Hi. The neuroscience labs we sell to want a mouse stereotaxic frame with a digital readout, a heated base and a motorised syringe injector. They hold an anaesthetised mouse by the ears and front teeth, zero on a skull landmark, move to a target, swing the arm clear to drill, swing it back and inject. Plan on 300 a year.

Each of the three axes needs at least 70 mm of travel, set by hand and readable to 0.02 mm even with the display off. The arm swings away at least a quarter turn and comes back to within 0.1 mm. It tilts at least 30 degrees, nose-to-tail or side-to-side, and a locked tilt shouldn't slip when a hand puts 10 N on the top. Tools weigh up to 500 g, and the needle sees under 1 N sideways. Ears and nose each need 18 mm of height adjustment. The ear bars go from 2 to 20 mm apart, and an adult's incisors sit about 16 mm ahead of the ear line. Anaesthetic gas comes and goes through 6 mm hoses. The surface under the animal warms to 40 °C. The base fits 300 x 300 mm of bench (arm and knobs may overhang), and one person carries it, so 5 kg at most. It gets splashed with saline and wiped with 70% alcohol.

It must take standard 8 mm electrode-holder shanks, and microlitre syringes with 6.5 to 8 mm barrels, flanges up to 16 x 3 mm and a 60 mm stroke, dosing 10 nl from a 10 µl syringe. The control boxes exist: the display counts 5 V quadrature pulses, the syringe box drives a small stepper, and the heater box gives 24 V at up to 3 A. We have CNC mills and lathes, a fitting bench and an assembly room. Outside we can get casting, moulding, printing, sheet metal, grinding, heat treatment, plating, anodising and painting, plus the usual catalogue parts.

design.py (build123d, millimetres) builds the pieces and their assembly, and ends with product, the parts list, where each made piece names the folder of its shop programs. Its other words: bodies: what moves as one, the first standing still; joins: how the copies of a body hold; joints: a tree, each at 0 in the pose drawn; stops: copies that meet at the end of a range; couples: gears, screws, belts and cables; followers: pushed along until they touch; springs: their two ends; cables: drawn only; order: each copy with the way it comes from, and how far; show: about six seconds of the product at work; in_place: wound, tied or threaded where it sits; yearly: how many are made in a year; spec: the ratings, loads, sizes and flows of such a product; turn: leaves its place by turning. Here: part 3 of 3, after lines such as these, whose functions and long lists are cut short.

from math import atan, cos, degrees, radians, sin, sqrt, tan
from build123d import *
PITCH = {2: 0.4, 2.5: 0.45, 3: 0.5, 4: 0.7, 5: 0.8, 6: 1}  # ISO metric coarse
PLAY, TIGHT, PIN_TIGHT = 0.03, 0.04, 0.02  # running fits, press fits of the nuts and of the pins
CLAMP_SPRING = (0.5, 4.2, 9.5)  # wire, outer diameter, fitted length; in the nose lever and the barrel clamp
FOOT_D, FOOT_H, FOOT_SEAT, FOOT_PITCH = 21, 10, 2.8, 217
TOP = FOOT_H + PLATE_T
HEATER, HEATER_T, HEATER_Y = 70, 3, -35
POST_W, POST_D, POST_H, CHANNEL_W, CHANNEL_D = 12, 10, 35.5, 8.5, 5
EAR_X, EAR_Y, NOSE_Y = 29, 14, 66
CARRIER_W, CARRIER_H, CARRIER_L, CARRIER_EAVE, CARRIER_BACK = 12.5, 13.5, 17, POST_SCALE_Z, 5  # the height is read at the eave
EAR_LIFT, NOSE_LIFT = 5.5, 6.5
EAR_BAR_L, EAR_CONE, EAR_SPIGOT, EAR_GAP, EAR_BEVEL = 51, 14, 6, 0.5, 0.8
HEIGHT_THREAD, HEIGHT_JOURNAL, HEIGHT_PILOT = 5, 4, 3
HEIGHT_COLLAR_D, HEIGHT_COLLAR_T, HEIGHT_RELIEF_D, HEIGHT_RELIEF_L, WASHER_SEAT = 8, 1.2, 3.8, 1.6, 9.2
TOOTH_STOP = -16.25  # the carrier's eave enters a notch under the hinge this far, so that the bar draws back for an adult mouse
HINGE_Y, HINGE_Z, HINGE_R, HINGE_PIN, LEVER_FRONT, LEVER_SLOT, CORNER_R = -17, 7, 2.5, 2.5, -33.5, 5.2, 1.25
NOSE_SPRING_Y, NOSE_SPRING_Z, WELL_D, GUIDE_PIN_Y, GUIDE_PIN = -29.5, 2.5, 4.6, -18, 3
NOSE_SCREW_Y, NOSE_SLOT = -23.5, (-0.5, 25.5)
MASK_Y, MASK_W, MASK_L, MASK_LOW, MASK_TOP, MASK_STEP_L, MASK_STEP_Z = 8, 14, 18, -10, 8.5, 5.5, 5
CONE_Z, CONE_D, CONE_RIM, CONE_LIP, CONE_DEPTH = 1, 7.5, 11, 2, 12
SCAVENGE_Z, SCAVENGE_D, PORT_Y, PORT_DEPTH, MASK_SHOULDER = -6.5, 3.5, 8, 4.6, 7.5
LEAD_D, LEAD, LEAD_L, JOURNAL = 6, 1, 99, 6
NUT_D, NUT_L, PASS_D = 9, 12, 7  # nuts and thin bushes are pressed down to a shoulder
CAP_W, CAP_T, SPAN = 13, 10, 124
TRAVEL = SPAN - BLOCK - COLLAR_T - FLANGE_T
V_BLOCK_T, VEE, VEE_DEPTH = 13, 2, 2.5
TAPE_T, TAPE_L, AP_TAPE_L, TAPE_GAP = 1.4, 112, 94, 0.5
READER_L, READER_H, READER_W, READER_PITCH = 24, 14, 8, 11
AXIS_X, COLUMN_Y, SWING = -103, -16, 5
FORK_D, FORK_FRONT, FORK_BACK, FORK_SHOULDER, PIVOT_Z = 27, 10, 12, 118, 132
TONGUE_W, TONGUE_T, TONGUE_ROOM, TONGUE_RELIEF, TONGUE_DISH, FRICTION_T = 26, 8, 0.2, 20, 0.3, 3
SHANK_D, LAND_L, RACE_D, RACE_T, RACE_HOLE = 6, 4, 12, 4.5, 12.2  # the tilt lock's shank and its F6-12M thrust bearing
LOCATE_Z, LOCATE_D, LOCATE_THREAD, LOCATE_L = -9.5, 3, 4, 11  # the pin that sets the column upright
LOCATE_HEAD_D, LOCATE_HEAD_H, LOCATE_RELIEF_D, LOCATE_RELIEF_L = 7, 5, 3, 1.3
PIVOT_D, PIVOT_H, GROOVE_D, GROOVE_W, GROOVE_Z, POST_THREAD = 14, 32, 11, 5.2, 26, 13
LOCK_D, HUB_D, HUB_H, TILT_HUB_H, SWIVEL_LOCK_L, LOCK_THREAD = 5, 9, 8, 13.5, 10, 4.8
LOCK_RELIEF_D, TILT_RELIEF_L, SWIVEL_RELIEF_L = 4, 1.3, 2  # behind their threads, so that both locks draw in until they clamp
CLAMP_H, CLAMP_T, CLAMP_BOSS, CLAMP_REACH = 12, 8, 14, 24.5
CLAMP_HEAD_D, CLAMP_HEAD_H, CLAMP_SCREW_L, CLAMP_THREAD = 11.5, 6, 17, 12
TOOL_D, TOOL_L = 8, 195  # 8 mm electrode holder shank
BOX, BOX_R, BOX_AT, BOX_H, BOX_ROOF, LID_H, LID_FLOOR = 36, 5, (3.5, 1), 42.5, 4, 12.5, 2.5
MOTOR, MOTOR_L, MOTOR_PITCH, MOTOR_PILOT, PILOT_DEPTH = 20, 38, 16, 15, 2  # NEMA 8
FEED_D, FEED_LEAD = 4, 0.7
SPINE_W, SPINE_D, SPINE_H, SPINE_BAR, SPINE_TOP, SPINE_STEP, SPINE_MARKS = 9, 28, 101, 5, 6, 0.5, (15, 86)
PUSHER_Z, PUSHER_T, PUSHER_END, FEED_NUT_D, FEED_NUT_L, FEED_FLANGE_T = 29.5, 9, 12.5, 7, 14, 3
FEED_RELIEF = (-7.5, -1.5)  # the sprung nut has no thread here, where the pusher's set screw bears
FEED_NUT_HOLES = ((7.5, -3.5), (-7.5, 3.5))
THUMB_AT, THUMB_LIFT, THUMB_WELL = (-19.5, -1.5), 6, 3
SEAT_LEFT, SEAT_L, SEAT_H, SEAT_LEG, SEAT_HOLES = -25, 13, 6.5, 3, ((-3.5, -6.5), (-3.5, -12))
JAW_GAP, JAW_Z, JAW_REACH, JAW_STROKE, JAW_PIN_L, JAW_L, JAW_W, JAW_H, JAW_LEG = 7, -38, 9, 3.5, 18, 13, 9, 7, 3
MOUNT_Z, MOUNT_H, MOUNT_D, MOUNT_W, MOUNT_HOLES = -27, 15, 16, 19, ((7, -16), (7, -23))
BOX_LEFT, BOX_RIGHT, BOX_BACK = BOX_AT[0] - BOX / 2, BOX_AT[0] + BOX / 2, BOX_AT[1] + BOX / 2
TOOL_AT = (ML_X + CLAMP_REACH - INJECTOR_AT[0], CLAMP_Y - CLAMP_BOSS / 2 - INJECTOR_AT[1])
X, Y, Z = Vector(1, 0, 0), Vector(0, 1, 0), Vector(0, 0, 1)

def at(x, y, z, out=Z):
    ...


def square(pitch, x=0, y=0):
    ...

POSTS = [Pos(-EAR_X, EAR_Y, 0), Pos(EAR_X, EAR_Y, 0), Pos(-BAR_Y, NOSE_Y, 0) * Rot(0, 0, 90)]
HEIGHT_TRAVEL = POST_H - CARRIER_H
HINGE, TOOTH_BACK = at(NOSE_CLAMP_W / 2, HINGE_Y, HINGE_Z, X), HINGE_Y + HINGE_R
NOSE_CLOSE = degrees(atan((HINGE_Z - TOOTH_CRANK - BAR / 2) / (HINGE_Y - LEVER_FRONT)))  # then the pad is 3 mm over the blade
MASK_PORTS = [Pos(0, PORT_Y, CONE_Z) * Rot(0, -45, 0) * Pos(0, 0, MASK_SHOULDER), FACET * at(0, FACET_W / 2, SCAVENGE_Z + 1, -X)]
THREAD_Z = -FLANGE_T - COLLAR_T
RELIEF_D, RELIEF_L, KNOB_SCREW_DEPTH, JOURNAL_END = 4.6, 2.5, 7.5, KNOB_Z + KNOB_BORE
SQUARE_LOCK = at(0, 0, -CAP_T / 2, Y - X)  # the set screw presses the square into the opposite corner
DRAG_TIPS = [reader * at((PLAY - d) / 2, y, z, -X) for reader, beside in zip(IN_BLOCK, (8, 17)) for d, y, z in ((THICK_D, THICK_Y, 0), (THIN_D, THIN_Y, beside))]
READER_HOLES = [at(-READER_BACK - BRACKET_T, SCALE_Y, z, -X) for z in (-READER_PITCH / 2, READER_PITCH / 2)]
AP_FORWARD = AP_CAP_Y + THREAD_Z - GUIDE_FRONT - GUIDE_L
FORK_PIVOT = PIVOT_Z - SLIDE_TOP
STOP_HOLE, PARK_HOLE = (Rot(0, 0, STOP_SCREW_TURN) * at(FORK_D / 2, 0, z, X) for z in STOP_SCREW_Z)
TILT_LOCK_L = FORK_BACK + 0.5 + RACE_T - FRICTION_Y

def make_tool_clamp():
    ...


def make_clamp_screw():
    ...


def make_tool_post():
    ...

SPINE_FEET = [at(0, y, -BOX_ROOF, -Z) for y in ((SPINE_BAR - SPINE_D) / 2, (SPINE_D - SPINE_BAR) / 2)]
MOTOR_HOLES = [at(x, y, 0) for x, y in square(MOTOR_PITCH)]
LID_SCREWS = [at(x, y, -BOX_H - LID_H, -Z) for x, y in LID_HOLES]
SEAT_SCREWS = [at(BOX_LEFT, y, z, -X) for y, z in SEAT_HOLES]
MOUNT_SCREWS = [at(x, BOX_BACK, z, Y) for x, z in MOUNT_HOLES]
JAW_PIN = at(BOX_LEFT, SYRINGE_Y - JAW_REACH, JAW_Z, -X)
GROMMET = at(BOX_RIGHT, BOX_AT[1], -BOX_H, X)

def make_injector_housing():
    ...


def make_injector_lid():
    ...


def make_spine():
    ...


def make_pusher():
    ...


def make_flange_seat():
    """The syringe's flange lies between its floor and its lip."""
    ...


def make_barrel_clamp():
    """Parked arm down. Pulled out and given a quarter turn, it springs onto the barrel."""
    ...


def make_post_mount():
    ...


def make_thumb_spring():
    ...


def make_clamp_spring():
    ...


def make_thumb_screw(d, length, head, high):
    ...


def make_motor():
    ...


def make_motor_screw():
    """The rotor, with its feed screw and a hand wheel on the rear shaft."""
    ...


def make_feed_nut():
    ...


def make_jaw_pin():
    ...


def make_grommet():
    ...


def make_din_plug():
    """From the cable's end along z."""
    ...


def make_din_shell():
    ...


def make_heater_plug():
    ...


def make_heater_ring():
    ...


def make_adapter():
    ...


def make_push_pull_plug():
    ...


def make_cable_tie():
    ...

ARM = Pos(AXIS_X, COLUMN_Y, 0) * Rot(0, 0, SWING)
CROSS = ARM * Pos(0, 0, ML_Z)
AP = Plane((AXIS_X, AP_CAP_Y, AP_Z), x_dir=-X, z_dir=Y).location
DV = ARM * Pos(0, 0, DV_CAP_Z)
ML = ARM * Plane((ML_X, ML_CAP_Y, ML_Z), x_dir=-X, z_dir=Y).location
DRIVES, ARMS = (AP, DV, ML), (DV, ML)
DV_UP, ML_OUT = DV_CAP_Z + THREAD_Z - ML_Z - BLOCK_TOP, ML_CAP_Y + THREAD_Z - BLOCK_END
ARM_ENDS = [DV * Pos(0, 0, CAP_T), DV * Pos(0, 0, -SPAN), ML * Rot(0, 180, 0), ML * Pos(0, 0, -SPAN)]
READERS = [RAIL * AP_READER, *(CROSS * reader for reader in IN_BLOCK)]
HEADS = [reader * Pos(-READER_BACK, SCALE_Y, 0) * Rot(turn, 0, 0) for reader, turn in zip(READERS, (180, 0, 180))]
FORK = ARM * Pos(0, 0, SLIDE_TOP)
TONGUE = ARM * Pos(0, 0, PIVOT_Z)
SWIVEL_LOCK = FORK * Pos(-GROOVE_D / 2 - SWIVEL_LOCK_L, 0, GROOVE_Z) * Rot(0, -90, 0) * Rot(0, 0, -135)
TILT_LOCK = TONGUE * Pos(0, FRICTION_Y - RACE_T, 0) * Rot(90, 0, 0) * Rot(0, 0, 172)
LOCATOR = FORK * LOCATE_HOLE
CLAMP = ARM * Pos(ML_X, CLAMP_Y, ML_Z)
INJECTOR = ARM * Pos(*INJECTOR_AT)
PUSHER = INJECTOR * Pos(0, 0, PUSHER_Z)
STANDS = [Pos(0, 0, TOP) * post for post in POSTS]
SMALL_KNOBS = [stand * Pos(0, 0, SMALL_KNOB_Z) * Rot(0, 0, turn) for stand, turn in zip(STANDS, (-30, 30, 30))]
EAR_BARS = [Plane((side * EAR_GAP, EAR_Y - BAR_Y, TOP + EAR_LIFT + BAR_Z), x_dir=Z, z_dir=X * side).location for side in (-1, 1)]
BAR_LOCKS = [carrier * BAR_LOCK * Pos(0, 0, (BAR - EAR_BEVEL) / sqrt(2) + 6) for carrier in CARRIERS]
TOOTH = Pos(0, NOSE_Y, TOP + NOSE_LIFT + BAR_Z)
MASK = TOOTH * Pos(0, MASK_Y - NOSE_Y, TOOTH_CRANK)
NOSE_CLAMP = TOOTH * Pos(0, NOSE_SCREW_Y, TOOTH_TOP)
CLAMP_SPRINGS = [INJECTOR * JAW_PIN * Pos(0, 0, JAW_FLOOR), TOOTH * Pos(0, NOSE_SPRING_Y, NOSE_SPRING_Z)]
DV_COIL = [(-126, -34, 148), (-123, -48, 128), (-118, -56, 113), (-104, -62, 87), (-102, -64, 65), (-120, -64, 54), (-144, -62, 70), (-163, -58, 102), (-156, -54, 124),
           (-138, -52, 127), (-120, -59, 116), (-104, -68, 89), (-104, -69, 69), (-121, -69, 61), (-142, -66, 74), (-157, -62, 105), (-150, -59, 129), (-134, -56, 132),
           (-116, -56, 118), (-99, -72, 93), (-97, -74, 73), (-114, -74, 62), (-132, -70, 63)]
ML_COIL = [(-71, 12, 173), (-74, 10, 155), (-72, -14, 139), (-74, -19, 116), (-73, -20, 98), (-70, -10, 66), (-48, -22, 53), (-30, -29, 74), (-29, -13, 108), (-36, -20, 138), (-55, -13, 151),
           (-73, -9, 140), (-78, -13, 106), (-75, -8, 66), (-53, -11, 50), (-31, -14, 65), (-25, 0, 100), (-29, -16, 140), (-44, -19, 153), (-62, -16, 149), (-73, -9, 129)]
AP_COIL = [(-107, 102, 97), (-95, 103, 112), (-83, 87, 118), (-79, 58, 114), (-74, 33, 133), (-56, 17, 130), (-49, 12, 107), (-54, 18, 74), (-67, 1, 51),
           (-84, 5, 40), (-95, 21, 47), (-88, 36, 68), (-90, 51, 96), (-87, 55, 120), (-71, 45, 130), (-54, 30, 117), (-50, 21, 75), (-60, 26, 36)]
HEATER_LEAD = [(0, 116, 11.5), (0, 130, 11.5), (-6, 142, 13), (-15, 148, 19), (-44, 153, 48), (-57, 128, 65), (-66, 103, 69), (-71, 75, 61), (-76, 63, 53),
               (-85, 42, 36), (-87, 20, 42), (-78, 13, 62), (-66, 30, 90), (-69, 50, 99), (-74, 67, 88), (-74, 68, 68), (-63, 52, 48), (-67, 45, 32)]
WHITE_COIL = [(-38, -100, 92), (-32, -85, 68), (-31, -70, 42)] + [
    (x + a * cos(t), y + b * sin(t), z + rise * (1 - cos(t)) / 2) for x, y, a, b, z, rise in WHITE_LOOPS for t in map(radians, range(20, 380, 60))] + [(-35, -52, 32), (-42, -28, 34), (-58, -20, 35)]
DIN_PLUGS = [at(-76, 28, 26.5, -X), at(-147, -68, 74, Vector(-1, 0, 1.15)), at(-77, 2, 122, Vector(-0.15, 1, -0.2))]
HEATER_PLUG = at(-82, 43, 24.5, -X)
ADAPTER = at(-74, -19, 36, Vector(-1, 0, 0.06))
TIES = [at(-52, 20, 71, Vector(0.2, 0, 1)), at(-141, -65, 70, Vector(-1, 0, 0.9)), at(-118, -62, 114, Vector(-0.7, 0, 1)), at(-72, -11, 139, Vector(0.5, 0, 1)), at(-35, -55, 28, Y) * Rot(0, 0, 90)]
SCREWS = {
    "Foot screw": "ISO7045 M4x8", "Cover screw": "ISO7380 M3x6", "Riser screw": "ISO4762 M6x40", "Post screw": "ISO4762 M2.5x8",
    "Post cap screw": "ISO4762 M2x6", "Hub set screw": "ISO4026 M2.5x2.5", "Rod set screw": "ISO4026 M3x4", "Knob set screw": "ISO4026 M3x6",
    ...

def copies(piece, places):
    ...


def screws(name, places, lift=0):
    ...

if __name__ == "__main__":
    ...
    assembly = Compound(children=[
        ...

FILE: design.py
        *screws("Reader screw", [reader * hole for reader in READERS for hole in READER_HOLES]),  # Reader screw

        CLAMP * make_tool_clamp(),  # Tool clamp-1
        CLAMP * at(0, -CLAMP_T, 0, -Y) * make_clamp_screw(),  # Clamp screw-1
        INJECTOR * Pos(*TOOL_AT, MOUNT_Z) * make_tool_post(),  # Tool post-1
        *screws("Post set screw", [CLAMP * at(CLAMP_REACH, -CLAMP_BOSS / 2, 0, X), INJECTOR * at(*TOOL_AT, MOUNT_Z + MOUNT_H / 2, Y)], (TOOL_D - PLAY) / 2 + 4),  # Post set screw

        INJECTOR * make_injector_housing(),  # Injector housing-1
        INJECTOR * make_injector_lid(),  # Injector lid-1
        *screws("Lid screw", [INJECTOR * hole for hole in LID_SCREWS]),  # Lid screw
        INJECTOR * make_spine(),  # Spine-1
        *screws("Spine screw", [INJECTOR * hole for hole in SPINE_FEET]),  # Spine screw
        INJECTOR * make_post_mount(),  # Post mount-1
        *screws("Mount screw", [INJECTOR * hole for hole in MOUNT_SCREWS], MOUNT_D - 6),  # Mount screw
        INJECTOR * Pos(0, 0, -BOX_ROOF) * make_motor(),  # Stepper motor-1
        INJECTOR * Pos(0, 0, -BOX_ROOF) * make_motor_screw(),  # Feed screw-1
        *screws("Motor screw", [INJECTOR * hole for hole in MOTOR_HOLES]),  # Motor screw
        PUSHER * make_pusher(),  # Pusher-1

        PUSHER * Pos(0, 0, PUSHER_T) * make_feed_nut(),  # Feed nut-1
        *screws("Feed nut screw", [PUSHER * Pos(x, y, PUSHER_T) for x, y in FEED_NUT_HOLES], FEED_FLANGE_T),  # Feed nut screw
        *screws("Backlash screw", [PUSHER * at((FEED_NUT_D - PLAY) / 2, 0, PUSHER_T / 2, X)], 8),  # Backlash screw
        PUSHER * Pos(*THUMB_AT, PUSHER_T + THUMB_LIFT) * make_thumb_screw(4, 12, 16, 4),  # Plunger thumb screw-1
        PUSHER * Pos(*THUMB_AT, PUSHER_T - THUMB_WELL) * make_thumb_spring(),  # Thumb spring-1
        INJECTOR * make_flange_seat(),  # Flange seat-1
        *screws("Seat screw", [INJECTOR * hole for hole in SEAT_SCREWS], SEAT_LEG),  # Seat screw

        INJECTOR * make_barrel_clamp(),  # Barrel clamp-1
        INJECTOR * JAW_PIN * make_jaw_pin(),  # Clamp pin-1
        *copies(make_clamp_spring(), CLAMP_SPRINGS),  # Clamp spring
        INJECTOR * GROMMET * make_grommet(),  # Grommet-1

        *copies(make_din_plug(), DIN_PLUGS),  # DIN plug
        *copies(make_din_shell(), [plug * Pos(0, 0, 34) for plug in DIN_PLUGS]),  # DIN plug shell
        HEATER_PLUG * make_heater_plug(),  # Heater plug-1
        HEATER_PLUG * Pos(0, 0, 22) * make_heater_ring(),  # Heater plug ring-1
        ADAPTER * make_adapter(),  # Plug grip-1
        ADAPTER * Pos(0, 0, 30) * make_push_pull_plug(),  # Push-pull plug-1
        *copies(make_cable_tie(), TIES),  # Cable tie
    ])

def way(place, along=Z):
    """A direction of that place, in the product's axes."""
    return (place * Pos(along)).position - place.position


def n(name, *numbers):
    return [f"{name}-{k}" for k in numbers or (1,)]


def each(name, count, first=1):
    return n(name, *range(first, first + count))


def thread(male, d, start, end, pitch=None):
    return {"male": male, "d": d, "pitch": pitch or PITCH[d], "from": start, "to": end}


def made(folder, material="aluminium 6061-T6", finish="aluminium", *threads):
    return {"folder": folder, "material": material, "finish": finish, **({"threads": threads} if threads else {})}


def bought(name, material, finish, grams, *threads, **more):
    return {"bought": name, "material": material, "finish": finish, "grams": grams, **({"threads": threads} if threads else {}), **more}


def thumb(d, length, head, finish):
    return bought(f"knurled thumb screw M{d} x {length}, head {head}", "stainless steel 303", finish, 2, thread(True, d, (0, 0, 0), (0, 0, -length)))


def put(names, come=Z, travel=60):
    return {"put": names, "from": come, "travel": travel}


def group(name, steps, come=Z, travel=60):
    return [{"group": name, "steps": steps}, put(["@" + name], come, travel)]


def joint(name, kind, on, moves, place, limits=None, **more):
    return {"name": name, "type": kind, "on": on, "moves": moves, "at": place.position, "axis": way(place), **({"range": limits} if limits else {}), **more}


def cable(d, finish, start, points, end):
    """From (body, place) to (body, place), leaving and arriving along z, through points that lie with the end's body."""
    path = [start[1].position, *map(Vector, points), end[1].position]
    middle = [[end[0], p, (b - a).normalized()] for a, p, b in zip(path, path[1:], path[2:])]
    return {"d": d, "finish": finish, "through": [[start[0], path[0], way(start[1])], *middle, [end[0], path[-1], way(end[1])]]}


def drive_steps(k, cap, cap_screws):
    """Lead screw k with its bearing cap and knob."""
    out = way(DRIVES[k - 1])
    return [put(n("Lead screw", k), out, 140), *group(f"bearing {k}", [put(cap), put(n("Thrust bush", k), -out, 15)], out, 40), *cap_screws,
            *(put(n(name, k), out, 25) for name in ("Thrust washer", "Shim ring", "Wave washer", "Knob", "Knob screw")), put(n("Knob set screw", k), way(DRIVES[k - 1], Y), 20)]


def reader_steps(k):
    out = way(READERS[k - 1], -X)
    return [put([TAPES[k - 1]], out, 20),
            *group(f"reader {k}", [put(n("Reader bracket", k)), put(n("Read head", k), -out, 20), put(each("Reader screw", 2, 2 * k - 1), out, 10)], out, 30),
            put(each("Bracket screw", 3, 3 * k - 2), out, 30)]


def knob_body(k):
    return [f"{name}-{k}" for name in ("Lead screw", "Knob", "Knob screw", "Knob set screw", "Wave washer", "Shim ring")]


def reader_body(k):
    return n("Reader bracket", k) + n("Read head", k) + each("Bracket screw", 3, 3 * k - 2) + each("Reader screw", 2, 2 * k - 1)


def arm_body(k):
    return (n("Thick rod", k) + n("Thin rod", k) + n("Bearing cap", k) + n("Scale bar", k) + each("Scale screw", 2, 2 * k - 1) + each("Rod set screw", 4, 4 * k - 3)
            + n("Thrust bush", k + 1) + n("Thrust washer", k + 1) + n("Magnetic tape", k))


ALUMINIUM, STAINLESS, HARD, BRASS, ACETAL = "aluminium 6061-T6", "stainless steel 303", "stainless steel 420", "brass C360", "acetal (POM)"
RIGHT, REAR, TAPES = way(ARM, X), way(ARM, Y), n("AP tape") + each("Magnetic tape", 2)
TURN, HEIGHT_TURN, FEED_TURN = 360 / LEAD, 360 / PITCH[HEIGHT_THREAD], 360 / FEED_LEAD  # degrees a millimetre
AP_RANGE, DV_RANGE, ML_RANGE = (-AP_FORWARD, TRAVEL - AP_FORWARD), (DV_UP - TRAVEL, DV_UP), (-ML_OUT, TRAVEL - ML_OUT)
LIFTS = {"left ear": (-EAR_LIFT, HEIGHT_TRAVEL - EAR_LIFT), "right ear": (-EAR_LIFT, HEIGHT_TRAVEL - EAR_LIFT),
         "nose": (TOP - MASK_LOW - MASK.position.Z, HEIGHT_TRAVEL - NOSE_LIFT)}
NOSE_RANGE = (GUIDE_PIN_Y - NOSE_SCREW_Y - NOSE_SLOT[1] - 0.2, 0.2 - NOSE_SLOT[0])
MASK_RANGE = (-22, NOSE_Y + LEVER_FRONT - MASK_Y - MASK_L)  # drawn back, it bares the hole for the incisors
FEED_RANGE = (SEAT_H - PUSHER_Z, SPINE_H - SPINE_TOP - PUSHER_Z - PUSHER_T - FEED_FLANGE_T - 1.6)
SWIVEL_RANGE = (-240 - SWING, 90 - SWING)  # it ends at the working position; 330 degrees of a whole turn
RAISED, OPEN, UNPINNED = {"DV knob": -60 * TURN}, {"left bar": 20, "right bar": 20}, 5 * 360
DRAG_SCREW, HEATER_CONNECTOR = "set screw with nylon tip M4 x 4, socket 2", "moulded cable plug M8 A, 4 pins, straight, 30 V, 3 A"
THRUST_BEARING = "miniature thrust ball bearing F6-12M, 6 x 12 x 4.5, stainless"
STEPPER = "NEMA 8 stepper motor 20 x 38, 0.6 A, 0.03 N m, with M4 feed screw and hand wheel"

product = {
    "name": "Digital mouse stereotaxic frame with injector",
    "yearly": 300,
    "pieces": {
        "Base plate": made("base_plate", ALUMINIUM, "white paint"),
        "Heater cover": made("heater_cover", "aluminium 5052-H32"),
        "Ballast": made("ballast", "stainless steel 304", "stainless steel"),
        "Post": made("post"), "Post cap": made("post_cap"),
        "Carrier": made("carrier", ALUMINIUM, "aluminium", thread(False, HEIGHT_THREAD, (0, 0, 0), (0, 0, CARRIER_H))),
        "Height screw": made("height_screw", STAINLESS, "stainless steel", thread(True, HEIGHT_THREAD, (0, 0, 0.5), (0, 0, POST_H - HEIGHT_RELIEF_L))),
        "Height knob": made("height_knob"),
        "Ear bar": made("ear_bar", ACETAL, "black plastic"),
        "Tooth bar": made("tooth_bar"), "Nose lever": made("nose_lever"),
        "Nose clamp": made("nose_clamp", ACETAL, "black plastic"),
        "Gas mask": made("gas_mask", ACETAL, "black plastic"),
        "Riser": made("riser"), "Dovetail guide": made("dovetail_guide"), "Dovetail slide": made("dovetail_slide"),
        "Gib": made("gib", BRASS, "brass"), "End plate": made("end_plate"), "Scale strip": made("scale_strip"),
        "Lead screw": made("lead_screw", STAINLESS, "stainless steel", thread(True, LEAD_D, (0, 0, THREAD_Z - LEAD_L), (0, 0, THREAD_Z - RELIEF_L))),
        "Lead nut": made("lead_nut", BRASS, "brass", thread(False, LEAD_D, (0, 0, 0), (0, 0, -NUT_L))),
        "Knob": made("knob"),
        "Swivel post": made("swivel_post", BRASS, "brass"),
        "Swivel fork": made("swivel_fork", STAINLESS, "stainless steel", thread(False, LOCK_D, (-FORK_D / 2, 0, GROOVE_Z), (-PIVOT_D / 2, 0, GROOVE_Z)),
                            thread(False, LOCK_D, (0, TONGUE_T / 2 + LAND_L, FORK_PIVOT), (0, FORK_BACK, FORK_PIVOT))),
        "Tilt tongue": made("tilt_tongue"), "Friction plate": made("friction_plate", BRASS, "nickel"),
        "Swivel lock screw": made("swivel_lock_screw", STAINLESS, "stainless steel", thread(True, LOCK_D, (0, 0, -SWIVEL_LOCK_L), (0, 0, -SWIVEL_RELIEF_L))),
        "Tilt lock screw": made("tilt_lock_screw", STAINLESS, "stainless steel", thread(True, LOCK_D, (0, 0, -TILT_LOCK_L), (0, 0, LOCK_THREAD - TILT_LOCK_L))),
        "Lock handle": made("lock_handle", HARD, "stainless steel"),
        "Column foot": made("column_foot"), "Bearing cap": made("bearing_cap"),
        "V block": made("v_block", ALUMINIUM, "aluminium", thread(False, 5, (0, 0, 0), (0, 0, VEE_DEPTH - V_BLOCK_T))),
        "Thick rod": made("thick_rod", HARD, "stainless steel"), "Thin rod": made("thin_rod", HARD, "stainless steel"),
        "Cross block": made("cross_block"), "Scale bar": made("scale_bar"), "Reader bracket": made("reader_bracket"),
        "Tool clamp": made("tool_clamp", STAINLESS, "stainless steel"),
        "Clamp screw": made("clamp_screw", STAINLESS, "stainless steel", thread(True, 5, (0, 0, -CLAMP_SCREW_L), (0, 0, CLAMP_THREAD - CLAMP_SCREW_L))),
        "Tool post": made("tool_post", STAINLESS, "stainless steel"),
        "Injector housing": made("injector_housing"), "Injector lid": made("injector_lid"), "Spine": made("spine"), "Post mount": made("post_mount"),
        "Pusher": made("pusher", ALUMINIUM, "black anodised"), "Flange seat": made("flange_seat", ALUMINIUM, "black anodised"),
        "Barrel clamp": made("barrel_clamp"),
        "Thumb spring": made("thumb_spring", "stainless steel 304", "stainless steel"),
        "Clamp spring": made("clamp_spring", "stainless steel 304", "stainless steel"),
        "Locating screw": made("locating_screw", STAINLESS, "stainless steel", thread(True, 4, (0, 0, -LOCATE_THREAD), (0, 0, -LOCATE_RELIEF_L))),

        **{name: {"bought": size, "finish": "stainless steel"} for name, size in SCREWS.items()},
        "Wave washer": bought("wave spring washer 10 x 16 x 0.2, for 10 mm shaft, 30 N", "spring steel", "blackened steel", 0.19, flexible=True),
        "Shim ring": bought("shim ring 10 x 16 x 0.2, steel, DIN 988", "spring steel", "stainless steel", 0.19),
        "Thrust washer": bought("ptfe washer M8, 8.4 x 16 x 1.6", "ptfe", "white plastic", 0.51),
        "Nylon washer": bought("plastic washer M4, 4.3 x 9 x 0.8, nylon", "pa66", "white nylon", 0.045),
        "Bearing seat race": bought(THRUST_BEARING, HARD, "stainless steel", 1.1), "Bearing shaft race": bought(THRUST_BEARING, HARD, "stainless steel", 1.1),
        "Small wave washer": bought("wave spring washer 4.3 x 9, strip 0.1, 20 N", "stainless spring steel 301", "stainless steel", 0.04, flexible=True),
        "Gib lock nut": {"bought": "ISO4032 M3", "finish": "stainless steel"},
        "Riser dowel": {"bought": "ISO2338 4x40"}, "Hinge pin": {"bought": "ISO2338 2.5x8"}, "Guide pin": {"bought": "ISO2338 3x8"},
        "Foot": bought("rubber foot 21 x 10, screw hole M4", "rubber", "black rubber", 3.5),
        "Hole plug": bought("hole plug 6.6 mm, domed head 11, panel to 2.5", "pa66", "black plastic", 0.3),
        "Heater pad": bought("silicone heater pad 70 x 70, 24 V 48 W, with thermal fuse, and with thermistor and 60 C thermostat in an unheated window", "silicone", "#b5482e plastic", 20),
        "Ear cuff": bought("rubber ear bar tip, bore 3.5", "rubber", "black rubber", 0.5),
        "Hose nipple": bought("hose nipple M4 for 6 mm hose, blackened brass", BRASS, "blackened brass", 2, thread(True, 4, (0, 0, 0), (0, 0, -3.5))),
        "Ear thumb screw": thumb(3, 6, 8, "#5a2a38 plastic"), "Tooth thumb screw": thumb(3, 6, 8, "black plastic"),
        "Mask thumb screw": thumb(3, 10, 7, "black plastic"), "Nose thumb screw": thumb(3, 20, 7, "black plastic"),
        "Carrier lock screw": thumb(3, 5, 9, "stainless steel"),
        "Plunger thumb screw": thumb(4, 12, 16, "aluminium"),
        "Thrust bush": bought("plastic thrust bush, bore 6, seat 8, 10 long, flange 12 x 1", "filled pa6 with solid lubricant", "#c8d4e4 plastic", 0.4),
        "Thick bush": bought("plain bush 10 x 12 x 10, plastic", "filled pa6 with solid lubricant", "black plastic", 0.5),
        "Thin bush": bought("sintered bronze bush 6 x 10 x 10", "sintered bronze", "bronze", 3.4),
        "Drag screw": bought(DRAG_SCREW, "stainless steel A2", "stainless steel", 0.2, thread(True, 4, (0, 0, 1), (0, 0, 4))),
        "Drag tip": bought(DRAG_SCREW, "pa66", "white nylon", 0.007),
        "Stop pin": bought("hardened dowel pin 3 m6 x 10, stainless, ISO 8734", HARD, "stainless steel", 0.55),
        **{name: bought(f"magnetic scale tape 10 x 1.4, self-adhesive, {length} long", "ferrite rubber on steel", "black rubber", round(length / 16))
           for name, length in (("Magnetic tape", TAPE_L), ("AP tape", AP_TAPE_L))},
        "Read head": bought("magnetic linear encoder head, 5 V, 0.001 mm, gap 0.1 to 1", "zinc", "zinc steel", 12,
                            *(thread(False, 2, (0, 0, z), (4.5, 0, z)) for z in (-READER_PITCH / 2, READER_PITCH / 2))),
        "Stepper motor": bought(STEPPER, "laminated steel", "black paint", 75, *(thread(False, 2, (x, y, 0), (x, y, -2.5)) for x, y in square(MOTOR_PITCH))),
        "Feed screw": bought(STEPPER, STAINLESS, "stainless steel", 16, thread(True, FEED_D, (0, 0, BOX_ROOF), (0, 0, BOX_ROOF + SPINE_H - SPINE_TOP), FEED_LEAD)),
        "Feed nut": bought("flanged anti-backlash lead screw nut M4, acetal, spring-loaded", ACETAL, "white plastic", 1.5,
                           *(thread(False, FEED_D, (0, 0, end), (0, 0, z), FEED_LEAD) for end, z in zip((-FEED_NUT_L, FEED_FLANGE_T), FEED_RELIEF))),
        "Clamp pin": bought("shoulder screw 3 x 18, M2, hardened", HARD, "stainless steel", 1.4, thread(True, 2, (0, 0, 0), (0, 0, -3.5))),
        "Grommet": bought("rubber grommet for an 8 mm hole, 8 x 4, 2 mm panel", "rubber", "dark grey rubber", 0.5),
        "DIN plug": bought("moulded mini-DIN cable plug, 6 pins, 1 A a pin", "PVC", "black plastic", 6),
        "DIN plug shell": bought("moulded mini-DIN cable plug, 6 pins, 1 A a pin", "brass", "nickel", 0.6),
        "Heater plug": bought(HEATER_CONNECTOR, "PVC", "black plastic", 2), "Heater plug ring": bought(HEATER_CONNECTOR, "brass", "nickel", 2.7),
        "Plug grip": bought("push-pull cable plug, 4 pins, with grip", "PVC", "dark grey plastic", 6),
        "Push-pull plug": bought("push-pull cable plug, 4 pins, with grip", "brass", "chrome", 8),
        "Cable tie": bought("cable tie 3.6 x 140, nylon, 180 N", "pa66", "black plastic", 0.7, flexible=True)},
    "bodies": {
        "frame": n("Base plate"),
        **{f"{name} knob": n("Height screw", k) + n("Height knob", k) + n("Hub set screw", k) for k, name in enumerate(LIFTS, 1)},
        **{name: n("Carrier", k) + n("Carrier lock screw", k) + [screw] for k, (name, screw) in enumerate(zip(LIFTS, each("Ear thumb screw", 2) + n("Tooth thumb screw")), 1)},
        "left bar": n("Ear bar", 1) + n("Ear cuff", 1), "right bar": n("Ear bar", 2) + n("Ear cuff", 2),
        "tooth bar": n("Tooth bar") + n("Hinge pin") + n("Clamp spring", 2), "nose lever": n("Nose lever") + n("Guide pin"),
        "nose clamp": n("Nose clamp"), "nose screw": n("Nose thumb screw"),
        "mask": n("Gas mask") + each("Hose nipple", 2) + n("Mask thumb screw"),
        "slide": ["Dovetail slide-1", "End plate-1", "Scale strip-1", "AP tape-1", "Thrust bush-1", "Thrust washer-1", "Swivel post-1", "Swivel post screw-1",
                  "Stop pin-1", *each("End plate screw", 2), *each("Strip screw", 2)],
        "AP knob": knob_body(1), "DV knob": knob_body(2), "ML knob": knob_body(3),
        "fork": n("Swivel fork") + n("Swivel stop screw") + n("Friction plate") + n("Bearing seat race"), "swivel lock": n("Swivel lock screw") + n("Lock handle", 1),
        "tilt lock": n("Tilt lock screw") + n("Lock handle", 2) + n("Bearing shaft race"),
        "locator": n("Locating screw"), "tongue": n("Tilt tongue"),
        "column": n("Column foot") + n("Column set screw") + arm_body(1),
        "block": ["Cross block-1", *n("Lead nut", 2, 3), *each("Thick bush", 4), *each("Thin bush", 2), *reader_body(2), *reader_body(3),
                  *each("Drag screw", 4), *each("Drag tip", 4), *n("DIN plug", 2, 3), *n("DIN plug shell", 2, 3), *n("Cable tie", 2, 3, 4)],
        "arm": ["V block-1", *arm_body(2), "Tool clamp-1", "Clamp screw-1", "Post set screw-1"],
        "injector": ["Tool post-1", "Post set screw-2", "Post mount-1", *each("Mount screw", 2),
                     "Injector housing-1", "Injector lid-1", *each("Lid screw", 2), "Spine-1", *each("Spine screw", 2), "Stepper motor-1", *each("Motor screw", 4),
                     "Flange seat-1", *each("Seat screw", 2), "Clamp pin-1", "Clamp spring-1", "Grommet-1"],
        "rotor": n("Feed screw"),
        "pusher": ["Pusher-1", "Feed nut-1", *each("Feed nut screw", 2), "Backlash screw-1", "Thumb spring-1"], "plunger screw": n("Plunger thumb screw"),
        "barrel clamp": n("Barrel clamp")},
    # Bought bushes are sold oversize for their reamed seats and are drawn as fitted
    "joins": [
        ["Heater pad-1", "Base plate-1", "glue"], *([plug, "Base plate-1", "snap"] for plug in each("Hole plug", 2)),
        *([f"Ear cuff-{k}", f"Ear bar-{k}", "press"] for k in (1, 2)),
        ["Lead nut-1", "Dovetail guide-1", "press"], ["Stop pin-1", "Dovetail slide-1", "press"],
        *([name, "Cross block-1", "press"] for name in n("Lead nut", 2, 3) + each("Thick bush", 4) + each("Thin bush", 2)),
        *([f"Thrust bush-{k}", cap, "press"] for k, cap in enumerate(n("End plate") + each("Bearing cap", 2), 1)),
        *([tape, bar, "glue"] for tape, bar in zip(TAPES, n("Scale strip") + each("Scale bar", 2))),
        ["Lock handle-1", "Swivel lock screw-1", "press"], ["Lock handle-2", "Tilt lock screw-1", "press"],
        ["Hinge pin-1", "Tooth bar-1", "press"], ["Guide pin-1", "Nose lever-1", "press"], *([dowel, "Base plate-1", "press"] for dowel in each("Riser dowel", 2))],
    "joints": [
        *(joint(f"{name} knob", "hinge", "frame", f"{name} knob", STANDS[k], [-v * HEIGHT_TURN for v in LIFTS[name][::-1]],
                holds_by=[f"Small wave washer-{k + 1}", f"Height knob-{k + 1}"]) for k, name in enumerate(LIFTS)),
        *(joint(name, "slide", "frame", name, STANDS[k], LIFTS[name], holds_by=[f"Carrier lock screw-{k + 1}", f"Post-{k + 1}"]) for k, name in enumerate(LIFTS)),
        # An ear bar goes in until it meets the other; it goes further when that one is drawn back
        *(joint(f"{side} bar", "slide", f"{side} ear", f"{side} bar", EAR_BARS[k], (-2 * EAR_GAP, 40), comes_out=True,
                holds_by=[f"Ear thumb screw-{k + 1}", f"Ear bar-{k + 1}"]) for k, side in enumerate(("left", "right"))),
        joint("tooth bar", "slide", "nose", "tooth bar", TOOTH * Rot(-90, 0, 0), (-32, -TOOTH_STOP - CARRIER_W / 2), comes_out=True,
              after=OPEN, holds_by=["Tooth thumb screw-1", "Tooth bar-1"]),
        joint("mask", "slide", "tooth bar", "mask", MASK * Rot(-90, 0, 0), MASK_RANGE, comes_out=True,
              after=OPEN, holds_by=["Mask thumb screw-1", "Tooth bar-1"]),
        joint("nose screw", "screw", "tooth bar", "nose screw", NOSE_CLAMP, (-260, 16 * 360), pitch=PITCH[3], comes_out=True),

        joint("nose lever", "hinge", "tooth bar", "nose lever", TOOTH * HINGE, (-3.5, NOSE_CLOSE)),
        joint("nose clamp", "slide", "nose lever", "nose clamp", NOSE_CLAMP * Rot(-90, 0, 0), NOSE_RANGE,
              after={**OPEN, "mask": MASK_RANGE[0]}, holds_by=["Nose thumb screw-1", "Nose clamp-1"]),
        joint("AP", "slide", "frame", "slide", AP, AP_RANGE),
        joint("AP knob", "hinge", "slide", "AP knob", AP, [v * TURN for v in AP_RANGE], holds_by=["Shim ring-1", "Thrust washer-1"]),
        joint("swivel", "hinge", "slide", "fork", FORK, SWIVEL_RANGE, after={**RAISED, "swivel lock": 60}, holds_by=["Swivel lock screw-1", "Swivel post-1"]),
        joint("swivel lock", "screw", "fork", "swivel lock", SWIVEL_LOCK, (0, 10 * 360), pitch=PITCH[LOCK_D], comes_out=True),
        joint("tilt lock", "screw", "fork", "tilt lock", TILT_LOCK, (0, 7 * 360), pitch=PITCH[LOCK_D], comes_out=True),
        joint("locator", "screw", "fork", "locator", LOCATOR, (0, UNPINNED), pitch=PITCH[4], comes_out=True),
        joint("tilt", "hinge", "fork", "tongue", TONGUE * at(0, 0, 0, Y), (-90, 90), after={**RAISED, "tilt lock": 60, "locator": UNPINNED},
              holds_by=["Tilt lock screw-1", "Tilt tongue-1"]),
        # Lifted off the square and set down a quarter turn on, the column tilts in the plane of the ML arm
        joint("column", "turn-slide", "tongue", "column", ARM_ENDS[1], {"slide": (0, CAP_T), "turn": (0, 90)}, comes_out=True,
              after={**RAISED, "column.slide": CAP_T}, holds_by=["Column set screw-1", "Tilt tongue-1"]),
        joint("DV", "slide", "column", "block", DV, DV_RANGE),
        joint("DV knob", "hinge", "column", "DV knob", DV, [-v * TURN for v in DV_RANGE[::-1]], holds_by=["Shim ring-2", "Thrust washer-2"]),
        joint("ML", "slide", "block", "arm", ML, ML_RANGE),
        joint("ML knob", "hinge", "arm", "ML knob", ML, [v * TURN for v in ML_RANGE], holds_by=["Shim ring-3", "Thrust washer-3"]),
        # The round post can also be turned in its clamp
        joint("post", "slide", "arm", "injector", INJECTOR * Pos(*TOOL_AT, 0), (-117, 39), comes_out=True, after=RAISED, holds_by=["Post set screw-1", "Tool post-1"]),
        joint("motor", "hinge", "injector", "rotor", INJECTOR, [-v * FEED_TURN for v in FEED_RANGE[::-1]]),
        joint("feed", "slide", "injector", "pusher", INJECTOR, FEED_RANGE),

        # The range ends on the button of the syringe's plunger; the syringe is left out
        joint("plunger screw", "screw", "pusher", "plunger screw", PUSHER * Pos(*THUMB_AT, 0), (-6 * 360, 5 * 360), pitch=PITCH[4], comes_out=True),
        joint("barrel clamp", "turn-slide", "injector", "barrel clamp", INJECTOR * JAW_PIN * Rot(180, 0, 0), {"slide": (-JAW_STROKE, 0), "turn": (-180, 180)})],
    "followers": [{"joint": "nose lever", "between": ["Nose clamp-1", "Nose thumb screw-1"], "toward": -1}],
    "stops": [{"joint": name, "at": end, "between": pair} for name, ends, pairs in (
        ("AP", AP_RANGE, (["Lead screw-1", "Lead nut-1"], ["Swivel post screw-1", "Dovetail guide-1"])),
        ("swivel", SWIVEL_RANGE, (["Swivel fork-1", "Stop pin-1"],) * 2),
        ("DV", DV_RANGE, (["Cross block-1", "Column foot-1"], ["Lead nut-2", "Lead screw-2"])),
        ("ML", ML_RANGE, (["Lead screw-3", "Lead nut-3"], ["V block-1", "Cross block-1"]))) for end, pair in zip(ends, pairs)],
    "couples": [
        *({"follows": name, "drive": f"{name} knob", "ratio": -1 / HEIGHT_TURN, "between": [f"Carrier-{k}", f"Height screw-{k}"]} for k, name in enumerate(LIFTS, 1)),
        *({"follows": name, "drive": f"{name} knob", "ratio": sign / TURN, "between": [f"Lead nut-{k}", f"Lead screw-{k}"]} for k, name, sign in ((1, "AP", 1), (2, "DV", -1), (3, "ML", 1))),
        {"follows": "feed", "drive": "motor", "ratio": -1 / FEED_TURN, "between": ["Feed nut-1", "Feed screw-1"]}],
    "springs": [*({"copy": f"Clamp spring-{k}", "from": [foot, seat.position], "to": [head, (seat * Pos(0, 0, CLAMP_SPRING[2])).position]}
                  for k, seat, foot, head in zip((1, 2), CLAMP_SPRINGS, ("barrel clamp", "tooth bar"), ("injector", "nose lever"))),
                {"copy": "Thumb spring-1", "from": ["pusher", (PUSHER * Pos(*THUMB_AT, PUSHER_T - THUMB_WELL)).position],
                 "to": ["plunger screw", (PUSHER * Pos(*THUMB_AT, PUSHER_T + THUMB_LIFT)).position]}],
    # The cables end at their plugs; the display and the controllers of heater and motor are separate boxes
    "cables": [
        *(cable(4.2, "black rubber", (body, head * at(READER_H / 2, 0, -READER_L / 2, -Z)), coil, (body, plug))
          for body, head, coil, plug in zip(("frame", "block", "block"), HEADS, (AP_COIL, DV_COIL, ML_COIL), DIN_PLUGS)),
        cable(3, "black rubber", ("frame", at(0, HEATER_Y + HEATER / 2, FOOT_H + HEATER_T / 2, Y)), HEATER_LEAD, ("frame", HEATER_PLUG)),
        cable(4.8, "white plastic", ("injector", INJECTOR * GROMMET * Pos(0, 0, MOTOR / 2 - BOX_RIGHT)), WHITE_COIL, ("frame", ADAPTER))],
    "order": [
        put(n("Base plate")), put(n("Heater pad"), -Z), put(n("Heater cover"), -Z), put(each("Cover screw", 4), -Z),
        put(n("Ballast"), -Z), put(each("Ballast screw", 3), -Z),
        put(each("Foot", 4), -Z), put(each("Foot screw", 4), -Z), put(each("Hole plug", 2)), put(each("Riser dowel", 2)),

        put(each("Post", 3)), put(each("Post screw", 6), -Z),
        *(step for k, post in enumerate(POSTS, 1) for step in (put(n("Carrier", k), way(post, -Y), 15), put(n("Carrier lock screw", k), way(post, Y), 10))),
        put(each("Height screw", 3)), put(each("Nylon washer", 3)), put(each("Post cap", 3)),
        put(each("Post cap screw", 6)), put(each("Nylon washer", 3, 4)), put(each("Small wave washer", 3)), put(each("Height knob", 3)),
        *(put(n("Hub set screw", k), way(knob, X), 10) for k, knob in enumerate(SMALL_KNOBS, 1)),
        *group("tooth bar", [put(n("Tooth bar")), put(n("Clamp spring", 2)), *group("nose lever", [put(n("Nose lever")), put(n("Guide pin"))]),
                             put(n("Hinge pin"), X, 10), put(n("Nose clamp")), put(n("Nose thumb screw"))], -Y),
        put(n("Tooth thumb screw"), way(BAR_LOCKS[2]), 10),
        *group("mask", [put(n("Gas mask")), *(put(n("Hose nipple", k), way(port), 10) for k, port in enumerate(MASK_PORTS, 1)),
                        put(n("Mask thumb screw"), X, 10)], -Y),
        *(step for k, bar in enumerate(EAR_BARS, 1) for step in (put(n("Ear bar", k), way(bar)), put(n("Ear cuff", k), way(bar), 15))),
        put(each("Ear thumb screw", 2), way(BAR_LOCKS[0]), 10),

        put(n("Riser")),
        *group("AP slide", [
            put(n("Dovetail guide")), put(n("Lead nut", 1), Y, 20),
            *group("slide", [put(n("Dovetail slide")), put(n("Stop pin")), put(n("Swivel post")), put(n("Swivel post screw"), -Z)], -Y, 70),
            put(n("Gib"), -Y, 150), put(each("Gib screw", 2), -X, 25), put(each("Gib lock nut", 2), -X, 10),
            put(n("Scale strip")), put(each("Strip screw", 2)),
            *drive_steps(1, n("End plate"), [put(each("End plate screw", 2), Y, 20)]), *reader_steps(1)]),
        put(each("Riser screw", 2), -Z),

        put(n("Swivel fork")), put(n("Swivel stop screw"), way(FORK * PARK_HOLE), 10),
        *group("swivel lock", [put(n("Swivel lock screw")), put(n("Lock handle", 1), way(SWIVEL_LOCK, X), 15)], -RIGHT, 15),
        put(n("Tilt tongue")), put(n("Friction plate")), put(n("Bearing seat race") + n("Bearing shaft race"), -REAR, 10),
        *group("tilt lock", [put(n("Tilt lock screw")), put(n("Lock handle", 2), way(TILT_LOCK, X), 15)], -REAR, 30), put(n("Locating screw"), REAR, 15),
        *group("column", [
            put(n("Column foot")), put(n("Thick rod", 1) + n("Thin rod", 1)), put(n("Rod set screw", 3, 4), RIGHT, 10),
            *group("cross block", [
                put(n("Cross block")), put(n("Lead nut", 2) + n("Thick bush", 1) + n("Thin bush", 1), Z, 30), put(n("Thick bush", 2), -Z, 15),
                put(n("Lead nut", 3) + n("Thick bush", 3), REAR, 30), put(n("Thick bush", 4) + n("Thin bush", 2), -REAR, 35)], Z, 130),
            *drive_steps(2, n("Bearing cap", 1), [put(n("Rod set screw", 1, 2), RIGHT, 10)]),
            put(n("Thick rod", 2) + n("Thin rod", 2), REAR, 100), put(n("V block"), -REAR, 20), put(n("Rod set screw", 7, 8), -RIGHT, 10),
            *drive_steps(3, n("Bearing cap", 2), [put(n("Rod set screw", 5, 6), RIGHT, 10)]),
            *(put(n("Drag screw", k) + n("Drag tip", k), way(CROSS * tip), 10) for k, tip in enumerate(DRAG_TIPS, 1)),
            put(n("Scale bar", 1), -RIGHT, 20), put(n("Scale screw", 1, 2), -RIGHT, 20), *reader_steps(2),
            put(n("Scale bar", 2), RIGHT, 20), put(n("Scale screw", 3, 4), RIGHT, 20), *reader_steps(3)], Z, 30),
        put(n("Column set screw"), way(ARM * SQUARE_LOCK), 15),

        put(n("Tool clamp"), -REAR, 20), put(n("Clamp screw"), -REAR, 25), put(n("Tool post"), Z, 90), put(n("Post set screw", 1), RIGHT, 10),
        *group("injector", [
            put(n("Injector housing")), put(n("Spine")), put(each("Spine screw", 2), -Z),
            *group("pusher", [put(n("Pusher")), put(n("Feed nut")), put(each("Feed nut screw", 2)), put(n("Backlash screw"), RIGHT, 15),
                              put(n("Thumb spring")), put(n("Plunger thumb screw"))], -RIGHT),
            put(n("Stepper motor") + n("Feed screw"), -Z, 150), put(n("Grommet"), -Z, 20),
            {"put": n("Motor screw", 1, 2), "path": [Z * 8, RIGHT * -30]}, {"put": n("Motor screw", 3, 4), "path": [Z * 8, RIGHT * 30]},
            put(n("Injector lid"), -Z, 20), put(each("Lid screw", 2), -Z, 25), put(n("Post mount"), REAR, 20), put(each("Mount screw", 2), REAR, 25),
            put(n("Flange seat"), -RIGHT, 20), put(each("Seat screw", 2), -RIGHT, 15),
            put(n("Barrel clamp"), -RIGHT, 20), put(n("Clamp spring"), -RIGHT, 20), put(n("Clamp pin"), -RIGHT, 30)], -Z, 16),
        put(n("Post set screw", 2), REAR, 10),
        *(put(n("DIN plug", k) + n("DIN plug shell", k), way(plug), 5) for k, plug in enumerate(DIN_PLUGS, 1)),
        put(n("Heater plug") + n("Heater plug ring"), way(HEATER_PLUG), 5), put(n("Plug grip") + n("Push-pull plug"), way(ADAPTER), 5), {"put": each("Cable tie", 5), "in_place": "tied"}],
    "show": [
        {"move": {"left bar": 5, "right bar": 5, "DV knob": -45 * TURN}, "seconds": 1.2},
        {"move": {"swivel lock": 60}, "seconds": 0.3}, {"move": {"swivel": 90 - SWING}, "seconds": 1.2}, {"move": {"swivel lock": 0}, "seconds": 0.3},
        {"move": {"AP knob": 12 * TURN, "ML knob": -12 * TURN}, "seconds": 1}, {"move": {"DV knob": -15 * TURN}, "seconds": 1},
        {"move": {"motor": 20 * FEED_TURN}, "seconds": 1.2, "steady": True}],
    "spec": {"size": [None, None, 318], "volts": 24, "watts": 48, "hot": {"Heater pad-1": 60},
             "flows": [{"of": "gas", "bar": 0.02, "in": start.position, "out": end.position, "bore": 2} for start, end in (
                 (MASK * MASK_PORTS[0] * Pos(0, 0, 11), MASK * Pos(0, 1, CONE_Z + 2.5)), (MASK * Pos(0, 1, SCAVENGE_Z), MASK * MASK_PORTS[1] * Pos(0, 0, 11)))],
             "work": [*({"drive": f"{name} knob", "by": "finger", "out": name, "travel": TRAVEL, "newtons": 10} for name in ("AP", "DV", "ML")),
                      {"drive": "motor", "by": "motor", "out": "feed", "travel": 60, "newtons": 10, "rated": 30}]}}
